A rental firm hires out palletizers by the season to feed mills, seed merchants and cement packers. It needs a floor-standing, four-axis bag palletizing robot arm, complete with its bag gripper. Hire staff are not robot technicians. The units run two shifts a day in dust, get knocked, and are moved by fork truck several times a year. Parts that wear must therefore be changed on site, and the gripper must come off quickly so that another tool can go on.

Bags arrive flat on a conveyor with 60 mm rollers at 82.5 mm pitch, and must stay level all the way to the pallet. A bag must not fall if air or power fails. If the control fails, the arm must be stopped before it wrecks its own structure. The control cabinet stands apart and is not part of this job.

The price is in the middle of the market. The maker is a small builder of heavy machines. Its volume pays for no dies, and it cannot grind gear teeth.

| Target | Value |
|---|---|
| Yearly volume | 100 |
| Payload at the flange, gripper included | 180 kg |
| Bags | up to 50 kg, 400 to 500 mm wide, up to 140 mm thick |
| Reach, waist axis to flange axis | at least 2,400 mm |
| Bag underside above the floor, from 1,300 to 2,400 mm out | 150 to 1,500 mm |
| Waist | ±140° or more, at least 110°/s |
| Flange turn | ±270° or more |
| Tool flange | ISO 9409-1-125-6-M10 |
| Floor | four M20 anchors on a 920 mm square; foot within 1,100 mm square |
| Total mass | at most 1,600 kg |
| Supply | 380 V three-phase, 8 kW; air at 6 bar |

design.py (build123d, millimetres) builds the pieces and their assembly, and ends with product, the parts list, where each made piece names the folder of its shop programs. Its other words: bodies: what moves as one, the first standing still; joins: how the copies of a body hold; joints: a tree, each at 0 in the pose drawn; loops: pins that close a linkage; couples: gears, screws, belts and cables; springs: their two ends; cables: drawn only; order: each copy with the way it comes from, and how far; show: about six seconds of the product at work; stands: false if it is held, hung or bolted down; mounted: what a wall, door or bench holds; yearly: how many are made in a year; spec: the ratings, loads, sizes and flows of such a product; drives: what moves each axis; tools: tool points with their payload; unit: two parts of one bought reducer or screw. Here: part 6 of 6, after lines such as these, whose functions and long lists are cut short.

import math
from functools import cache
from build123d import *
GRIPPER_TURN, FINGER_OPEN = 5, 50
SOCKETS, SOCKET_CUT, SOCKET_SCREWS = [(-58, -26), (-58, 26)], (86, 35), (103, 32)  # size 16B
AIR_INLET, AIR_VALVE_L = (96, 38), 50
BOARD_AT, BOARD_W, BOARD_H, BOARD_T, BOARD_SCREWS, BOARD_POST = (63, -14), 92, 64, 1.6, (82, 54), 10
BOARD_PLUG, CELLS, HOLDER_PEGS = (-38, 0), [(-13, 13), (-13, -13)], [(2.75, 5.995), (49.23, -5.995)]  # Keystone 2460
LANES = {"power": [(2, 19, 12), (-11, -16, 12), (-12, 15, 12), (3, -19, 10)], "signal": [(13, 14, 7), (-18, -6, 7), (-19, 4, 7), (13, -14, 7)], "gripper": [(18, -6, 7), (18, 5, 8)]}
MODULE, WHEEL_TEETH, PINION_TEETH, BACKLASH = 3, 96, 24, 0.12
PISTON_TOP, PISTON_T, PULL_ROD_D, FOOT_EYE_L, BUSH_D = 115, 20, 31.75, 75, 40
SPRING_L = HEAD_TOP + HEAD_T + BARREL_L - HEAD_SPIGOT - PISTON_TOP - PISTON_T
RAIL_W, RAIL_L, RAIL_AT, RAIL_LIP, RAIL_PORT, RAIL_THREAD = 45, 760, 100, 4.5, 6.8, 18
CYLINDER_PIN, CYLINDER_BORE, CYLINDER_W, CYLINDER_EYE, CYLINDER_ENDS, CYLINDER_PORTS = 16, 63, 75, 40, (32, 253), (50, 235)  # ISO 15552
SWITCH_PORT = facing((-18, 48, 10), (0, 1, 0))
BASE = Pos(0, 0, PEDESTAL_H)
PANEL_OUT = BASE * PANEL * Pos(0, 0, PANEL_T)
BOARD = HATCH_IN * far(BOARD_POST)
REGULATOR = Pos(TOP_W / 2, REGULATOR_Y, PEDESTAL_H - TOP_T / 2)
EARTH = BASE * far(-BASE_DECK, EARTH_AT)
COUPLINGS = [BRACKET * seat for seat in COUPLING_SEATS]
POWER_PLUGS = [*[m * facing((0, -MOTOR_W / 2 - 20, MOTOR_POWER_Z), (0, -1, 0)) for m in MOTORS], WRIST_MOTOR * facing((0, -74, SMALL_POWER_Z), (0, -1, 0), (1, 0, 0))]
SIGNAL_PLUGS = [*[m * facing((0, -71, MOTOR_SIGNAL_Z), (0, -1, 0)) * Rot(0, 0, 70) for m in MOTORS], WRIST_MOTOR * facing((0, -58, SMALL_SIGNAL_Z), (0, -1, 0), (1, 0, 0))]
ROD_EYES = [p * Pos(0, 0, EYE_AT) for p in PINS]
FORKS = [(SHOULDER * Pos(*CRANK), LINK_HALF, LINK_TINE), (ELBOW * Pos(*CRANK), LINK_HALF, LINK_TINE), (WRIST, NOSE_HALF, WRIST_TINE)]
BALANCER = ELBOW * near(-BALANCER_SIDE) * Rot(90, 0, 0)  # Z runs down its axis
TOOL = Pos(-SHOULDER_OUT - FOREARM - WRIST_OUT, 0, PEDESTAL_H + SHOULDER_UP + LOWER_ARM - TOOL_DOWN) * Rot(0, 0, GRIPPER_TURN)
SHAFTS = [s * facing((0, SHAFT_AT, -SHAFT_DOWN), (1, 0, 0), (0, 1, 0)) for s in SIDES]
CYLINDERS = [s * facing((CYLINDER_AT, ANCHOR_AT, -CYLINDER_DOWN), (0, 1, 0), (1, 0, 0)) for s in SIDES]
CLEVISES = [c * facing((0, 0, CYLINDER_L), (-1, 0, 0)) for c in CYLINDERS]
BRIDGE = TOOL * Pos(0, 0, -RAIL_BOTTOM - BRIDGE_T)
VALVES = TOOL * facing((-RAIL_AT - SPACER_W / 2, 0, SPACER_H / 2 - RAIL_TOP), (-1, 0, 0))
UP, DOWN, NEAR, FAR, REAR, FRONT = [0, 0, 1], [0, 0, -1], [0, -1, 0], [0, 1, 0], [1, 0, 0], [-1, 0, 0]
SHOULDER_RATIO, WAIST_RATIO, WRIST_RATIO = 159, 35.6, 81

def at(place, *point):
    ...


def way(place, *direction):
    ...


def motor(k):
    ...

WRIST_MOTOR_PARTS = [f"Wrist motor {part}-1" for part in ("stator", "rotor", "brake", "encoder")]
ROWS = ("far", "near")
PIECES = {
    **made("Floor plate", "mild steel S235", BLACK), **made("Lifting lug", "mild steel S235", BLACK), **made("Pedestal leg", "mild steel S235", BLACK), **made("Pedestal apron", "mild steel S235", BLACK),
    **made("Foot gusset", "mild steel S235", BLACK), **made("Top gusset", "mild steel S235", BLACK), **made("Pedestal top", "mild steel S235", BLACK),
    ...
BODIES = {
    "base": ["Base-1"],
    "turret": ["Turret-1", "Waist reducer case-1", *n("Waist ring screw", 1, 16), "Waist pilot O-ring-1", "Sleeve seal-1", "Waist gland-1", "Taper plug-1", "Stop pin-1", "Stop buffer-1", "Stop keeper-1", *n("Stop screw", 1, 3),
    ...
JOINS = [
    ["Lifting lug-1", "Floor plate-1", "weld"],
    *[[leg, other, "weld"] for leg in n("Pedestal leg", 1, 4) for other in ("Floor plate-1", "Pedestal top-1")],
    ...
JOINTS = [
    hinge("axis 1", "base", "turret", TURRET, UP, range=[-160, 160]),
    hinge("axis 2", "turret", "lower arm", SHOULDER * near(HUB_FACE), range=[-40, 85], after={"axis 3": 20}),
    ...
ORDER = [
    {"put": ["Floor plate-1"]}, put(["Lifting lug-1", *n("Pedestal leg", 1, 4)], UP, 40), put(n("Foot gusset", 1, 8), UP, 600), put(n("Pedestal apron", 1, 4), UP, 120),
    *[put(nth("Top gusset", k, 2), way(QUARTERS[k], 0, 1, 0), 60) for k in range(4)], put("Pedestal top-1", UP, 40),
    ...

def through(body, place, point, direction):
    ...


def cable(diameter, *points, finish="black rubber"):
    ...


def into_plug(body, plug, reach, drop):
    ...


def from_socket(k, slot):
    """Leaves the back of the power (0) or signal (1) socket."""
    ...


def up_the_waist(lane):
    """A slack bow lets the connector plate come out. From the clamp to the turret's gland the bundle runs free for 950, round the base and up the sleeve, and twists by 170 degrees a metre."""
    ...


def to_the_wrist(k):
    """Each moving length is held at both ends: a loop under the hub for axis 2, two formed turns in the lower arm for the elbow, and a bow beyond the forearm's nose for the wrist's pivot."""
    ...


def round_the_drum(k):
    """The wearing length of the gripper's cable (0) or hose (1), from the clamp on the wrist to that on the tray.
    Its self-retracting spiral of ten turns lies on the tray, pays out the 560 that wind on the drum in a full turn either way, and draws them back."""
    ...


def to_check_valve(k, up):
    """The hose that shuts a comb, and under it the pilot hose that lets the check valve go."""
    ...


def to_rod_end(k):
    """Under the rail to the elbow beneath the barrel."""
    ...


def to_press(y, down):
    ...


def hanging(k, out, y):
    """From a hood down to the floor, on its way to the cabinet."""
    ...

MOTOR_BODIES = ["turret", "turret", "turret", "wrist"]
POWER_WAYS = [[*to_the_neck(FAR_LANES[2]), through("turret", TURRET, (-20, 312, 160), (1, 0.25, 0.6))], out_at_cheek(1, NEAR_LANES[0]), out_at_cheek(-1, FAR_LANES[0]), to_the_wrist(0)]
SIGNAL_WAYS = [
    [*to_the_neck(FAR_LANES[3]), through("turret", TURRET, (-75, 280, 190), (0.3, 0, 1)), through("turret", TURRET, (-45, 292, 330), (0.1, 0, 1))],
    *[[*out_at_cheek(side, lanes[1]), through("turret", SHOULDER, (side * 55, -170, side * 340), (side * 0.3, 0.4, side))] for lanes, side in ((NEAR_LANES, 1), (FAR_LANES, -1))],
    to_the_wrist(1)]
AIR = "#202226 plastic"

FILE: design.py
# The cabinet (380 V three-phase, 50 Hz, behind a 20 A breaker and a fuse for each rail) is left out. Its rails and what they feed:
# - 540 V DC link: three servo drives of 17 A rated and 50 A peak for axes 1 to 3, on 4 x 2.5 mm2; one of 5 A and 15 A for axis 4, on 4 x 1.5 mm2 (power socket).
# - 24 V, 5 A: four brakes, 1.0 A each and 0.5 A at the wrist, each on a relay output and a pair in its motor's cable.
# - 5 V, 0.2 A from each drive: its encoder and its motor's PTC, on a screened cable of four pairs (signal socket). The battery board keeps their turn counts on 3.6 V when the supply is off; each cell has a fuse and a diode.
# - 24 V, 2 A from the I/O board: three valve coils of 2 W on outputs, and six reed switches and the pressure switch on inputs, all in the valve cable, which plugs in at the wrist. Without current the valves keep the fingers shut.
# - The stop buttons and the gate switch open a two-channel safety relay, which takes the drives' torque off, drops the contactors and lets the brakes close.
# - Earth: from the power socket to a screw of its own in the base, and in each motor's cable to its frame.
# - Air at 6 bar: filter regulator, hand valve, 8 mm hose, valve block, 6 mm hoses to the three cylinders. If the air fails, the check valve on each finger cylinder
#   keeps its comb shut until pilot air or a hand releases it, and the pressure switch halts the robot.
# The loom is made up on a bench and threaded from the motors' ends: its base ends are contact modules 15 x 34, which clip into the sockets last, and every gland and clamp is split.
CABLES = [
    cable(20, *hanging(0, 508, -58)), cable(14, *hanging(1, 500, -85)),
    *[cable(LANES["power"][k][2], from_socket(0, 20 * k - 30), *up_the_waist(LANES["power"][k]), *POWER_WAYS[k], into_plug(MOTOR_BODIES[k], POWER_PLUGS[k], 34, 42)) for k in range(4)],
    *[cable(7, from_socket(1, 12 * k - 32), *up_the_waist(LANES["signal"][k]), *SIGNAL_WAYS[k], into_plug(MOTOR_BODIES[k], SIGNAL_PLUGS[k], 27, 40)) for k in range(4)],
    cable(7, from_socket(1, 16), *up_the_waist(LANES["gripper"][0]), *to_the_wrist(2), through("wrist", COUPLINGS[0], (0, 0, -9), UP)),
    cable(7, through("wrist", COUPLINGS[0], (0, 0, 50), UP), *round_the_drum(0), through("gripper", VALVES, (12, -31, 58), (0, 1, 0))),
    cable(8, through("base", PANEL_OUT, (*AIR_INLET, -20), DOWN), *up_the_waist(LANES["gripper"][1])[1:], *to_the_wrist(3), through("wrist", COUPLINGS[1], (0, 0, -16), UP), finish=AIR),
    cable(8, through("wrist", COUPLINGS[1], (0, 0, 20), UP), *round_the_drum(1), through("gripper", VALVES, (22, -48, 10), (0, 1, 0)), finish=AIR),
    cable(4, through("base", PANEL_OUT, (SOCKETS[0][0] - 34, SOCKETS[0][1] + 10, -18), DOWN), through("base", BASE, (290, -80, 36), FRONT), through("base", BASE, (200, -20, 50), (-1, 0.3, 0.8)), through("base", BASE, (118, -25, 140), (-1, 0, 0.9)),
          through("base", EARTH, (20, 0, 4.5), (-1, 0, 0)), finish="#8aa82a plastic"),
    cable(5, through("base", BOARD, (*BOARD_PLUG, BOARD_T + 7), UP), through("base", BASE, (310, 70, 70), FAR), through("base", BASE, (312, 95, 112), (0, -0.2, 1)), through("base", BASE, (316, 10, 138), NEAR), through("base", PANEL_OUT, (SOCKETS[1][0] + 30, SOCKETS[1][1], -18), UP)),
    cable(8, through("base", REGULATOR, (38, 28, -55), FAR), ["base", [470, 20, 560], (0.2, 1, 0.1)], ["base", [490, 100, 690], UP], through("base", PANEL_OUT, (*AIR_INLET, AIR_VALVE_L), DOWN), finish=AIR),
    cable(10, through("base", REGULATOR, (14, -28, -55), NEAR), *[["base", *p] for p in (([420, -215, 490], DOWN), ([425, -170, 110], DOWN), ([540, -115, 6], REAR), ([640, -115, 6], REAR))], finish="#77797c plastic"),
    *[cable(diameter, *points, finish=AIR) for k in (0, 1) for diameter, points in ((6, to_check_valve(k, 10)), (4, to_check_valve(k, 0)), (6, to_rod_end(k)))],
    *[cable(6, *to_press(y, down), finish=AIR) for y, down in ((-6, 14), (6, 58))],
    *[cable(4, through("gripper", VALVES, (24, y, 58), (1, 0, 0)), through("gripper", TOOL, (-RAIL_AT, side * 118, 4), REAR), through(f"{ROWS[k]} barrel", CYLINDERS[k], (0, 2 - CYLINDER_W / 2, 110), (0, 1, 0))) for k, y, side in ((0, -22, -1), (1, 22, 1))],
    cable(4, through("gripper", VALVES * SWITCH_PORT, (0, 0, 40), UP), through("gripper", VALVES, (-4, 110, 34), (0.2, 0, 1)), through("gripper", VALVES, (12, 31, 58), NEAR)),
    cable(4, through("gripper", VALVES, (0, 0, 58), (-1, 0, 0)), through("gripper", TOOL, (-178, 0, -120), DOWN), through("gripper", BRIDGE, (-56, 0, -36), REAR)),
]

product = {
    "name": "Four-axis bag palletizing robot arm",
    "yearly": 100,
    "pieces": PIECES,
    "bodies": BODIES,
    "joins": JOINS,
    "joints": JOINTS,
    "loops": [
        {"between": ["drive link", "forearm"], "at": at(FORKS[1][0]), "axis": NEAR},
        {"between": ["rear rod", "elbow plate"], "at": at(ROD_EYES[1]), "axis": NEAR},
        {"between": ["front rod", "wrist"], "at": at(ROD_EYES[3]), "axis": NEAR},
        {"between": ["pull rod", "turret"], "at": at(ROD_EYES[4]), "axis": NEAR},
        *[{"between": [f"{row} piston", f"{row} fingers"], "at": at(CLEVISES[k]), "axis": way(SHAFTS[k])} for k, row in enumerate(ROWS)],
    ],
    "couples": [
        {"follows": "waist gear", "drive": "axis 1", "ratio": -WAIST_RATIO, "between": ["Waist reducer centre gear-1", "Waist reducer carrier-1"], "unit": True},
        {"follows": "rotor 1", "drive": "waist gear", "ratio": -WHEEL_TEETH / PINION_TEETH, "between": ["Waist pinion-1", "Waist gear wheel-1"]},
        *[{"follows": f"rotor {k + 1}", "drive": f"axis {k + 1}", "ratio": SHOULDER_RATIO, "between": [f"Shoulder reducer input gear-{k}", f"Shoulder reducer carrier-{k}"], "unit": True} for k in (1, 2)],
        {"follows": "rotor 4", "drive": "axis 4", "ratio": WRIST_RATIO, "between": ["Wrist reducer input gear-1", "Wrist reducer carrier-1"], "unit": True},
    ],
    # Within the controller's limits, weight and payload ask up to 5,300 N m of axis 2, of which the balancer takes 2,750, and 3,350 of axis 3
    "drives": [
        {"joint": "axis 1", "by": motor(1)[:2], "rated": 3136, "peak": 7840, "speed": 125, "brake": True},
        {"joint": "axis 2", "by": motor(2)[:2], "rated": 4450, "peak": 11100, "speed": 105, "brake": True},
        {"joint": "axis 3", "by": motor(3)[:2], "rated": 4450, "peak": 11100, "speed": 105, "brake": True},
        {"joint": "axis 4", "by": WRIST_MOTOR_PARTS[:2], "rated": 465, "peak": 1300, "speed": 295, "brake": True},
        *[{"joint": f"{row} grip", "by": [f"Finger cylinder barrel-{k + 1}", f"Finger cylinder rod-{k + 1}"], "rated": 1680, "peak": 1870, "speed": 200} for k, row in enumerate(ROWS)],
        {"joint": "press", "by": ["Press cylinder body-1", "Press cylinder yoke-1"], "rated": 430, "peak": 480, "speed": 200},
    ],
    # The rated 180 kg include the gripper, whose combs and frame are sized for bags of 50 kg; here its mass counts on top of them
    "tools": [{"on": "Tool flange-1", "at": at(TOOL), "payload_kg": 180}],
    "springs": [{"copy": "Balancer spring-1", "from": ["pull rod", at(BALANCER, 0, 0, PISTON_TOP + PISTON_T)], "to": ["balancer", at(BALANCER, 0, 0, PISTON_TOP + PISTON_T + SPRING_L)]}],
    "cables": CABLES,
    "order": ORDER,
    "stands": False,
    "mounted": ["Floor plate-1"],
    "show": [
        {"move": {"axis 2": 42, "axis 3": 62, "axis 4": -GRIPPER_TURN}, "seconds": 1.3},
        {"move": {"far grip": 99, "near grip": 99, "press": 40}, "seconds": 0.6},
        {"move": {"axis 2": 10, "axis 3": 15}, "seconds": 1},
        {"move": {"axis 1": 100, "axis 4": -105, "axis 2": 45, "axis 3": 25}, "seconds": 1.4},
        {"move": {"axis 2": 62, "axis 3": 50}, "seconds": 0.7},
        {"move": {"far grip": 0, "near grip": 0, "press": 0}, "seconds": 0.6},
        {"move": {"axis 1": 0, "axis 2": 0, "axis 3": 0, "axis 4": 0}, "seconds": 1.6},
    ],
    "spec": {"grams": 1450000, "volts": 380, "watts": 8000, "mates": [["Tool flange-1", "PCD 125"]],
             "flows": [{"of": "air", "bar": 6, "in": at(PANEL_OUT, *AIR_INLET, AIR_VALVE_L - 2), "out": at(PANEL_OUT, *AIR_INLET, -18), "bore": 6}]},
}
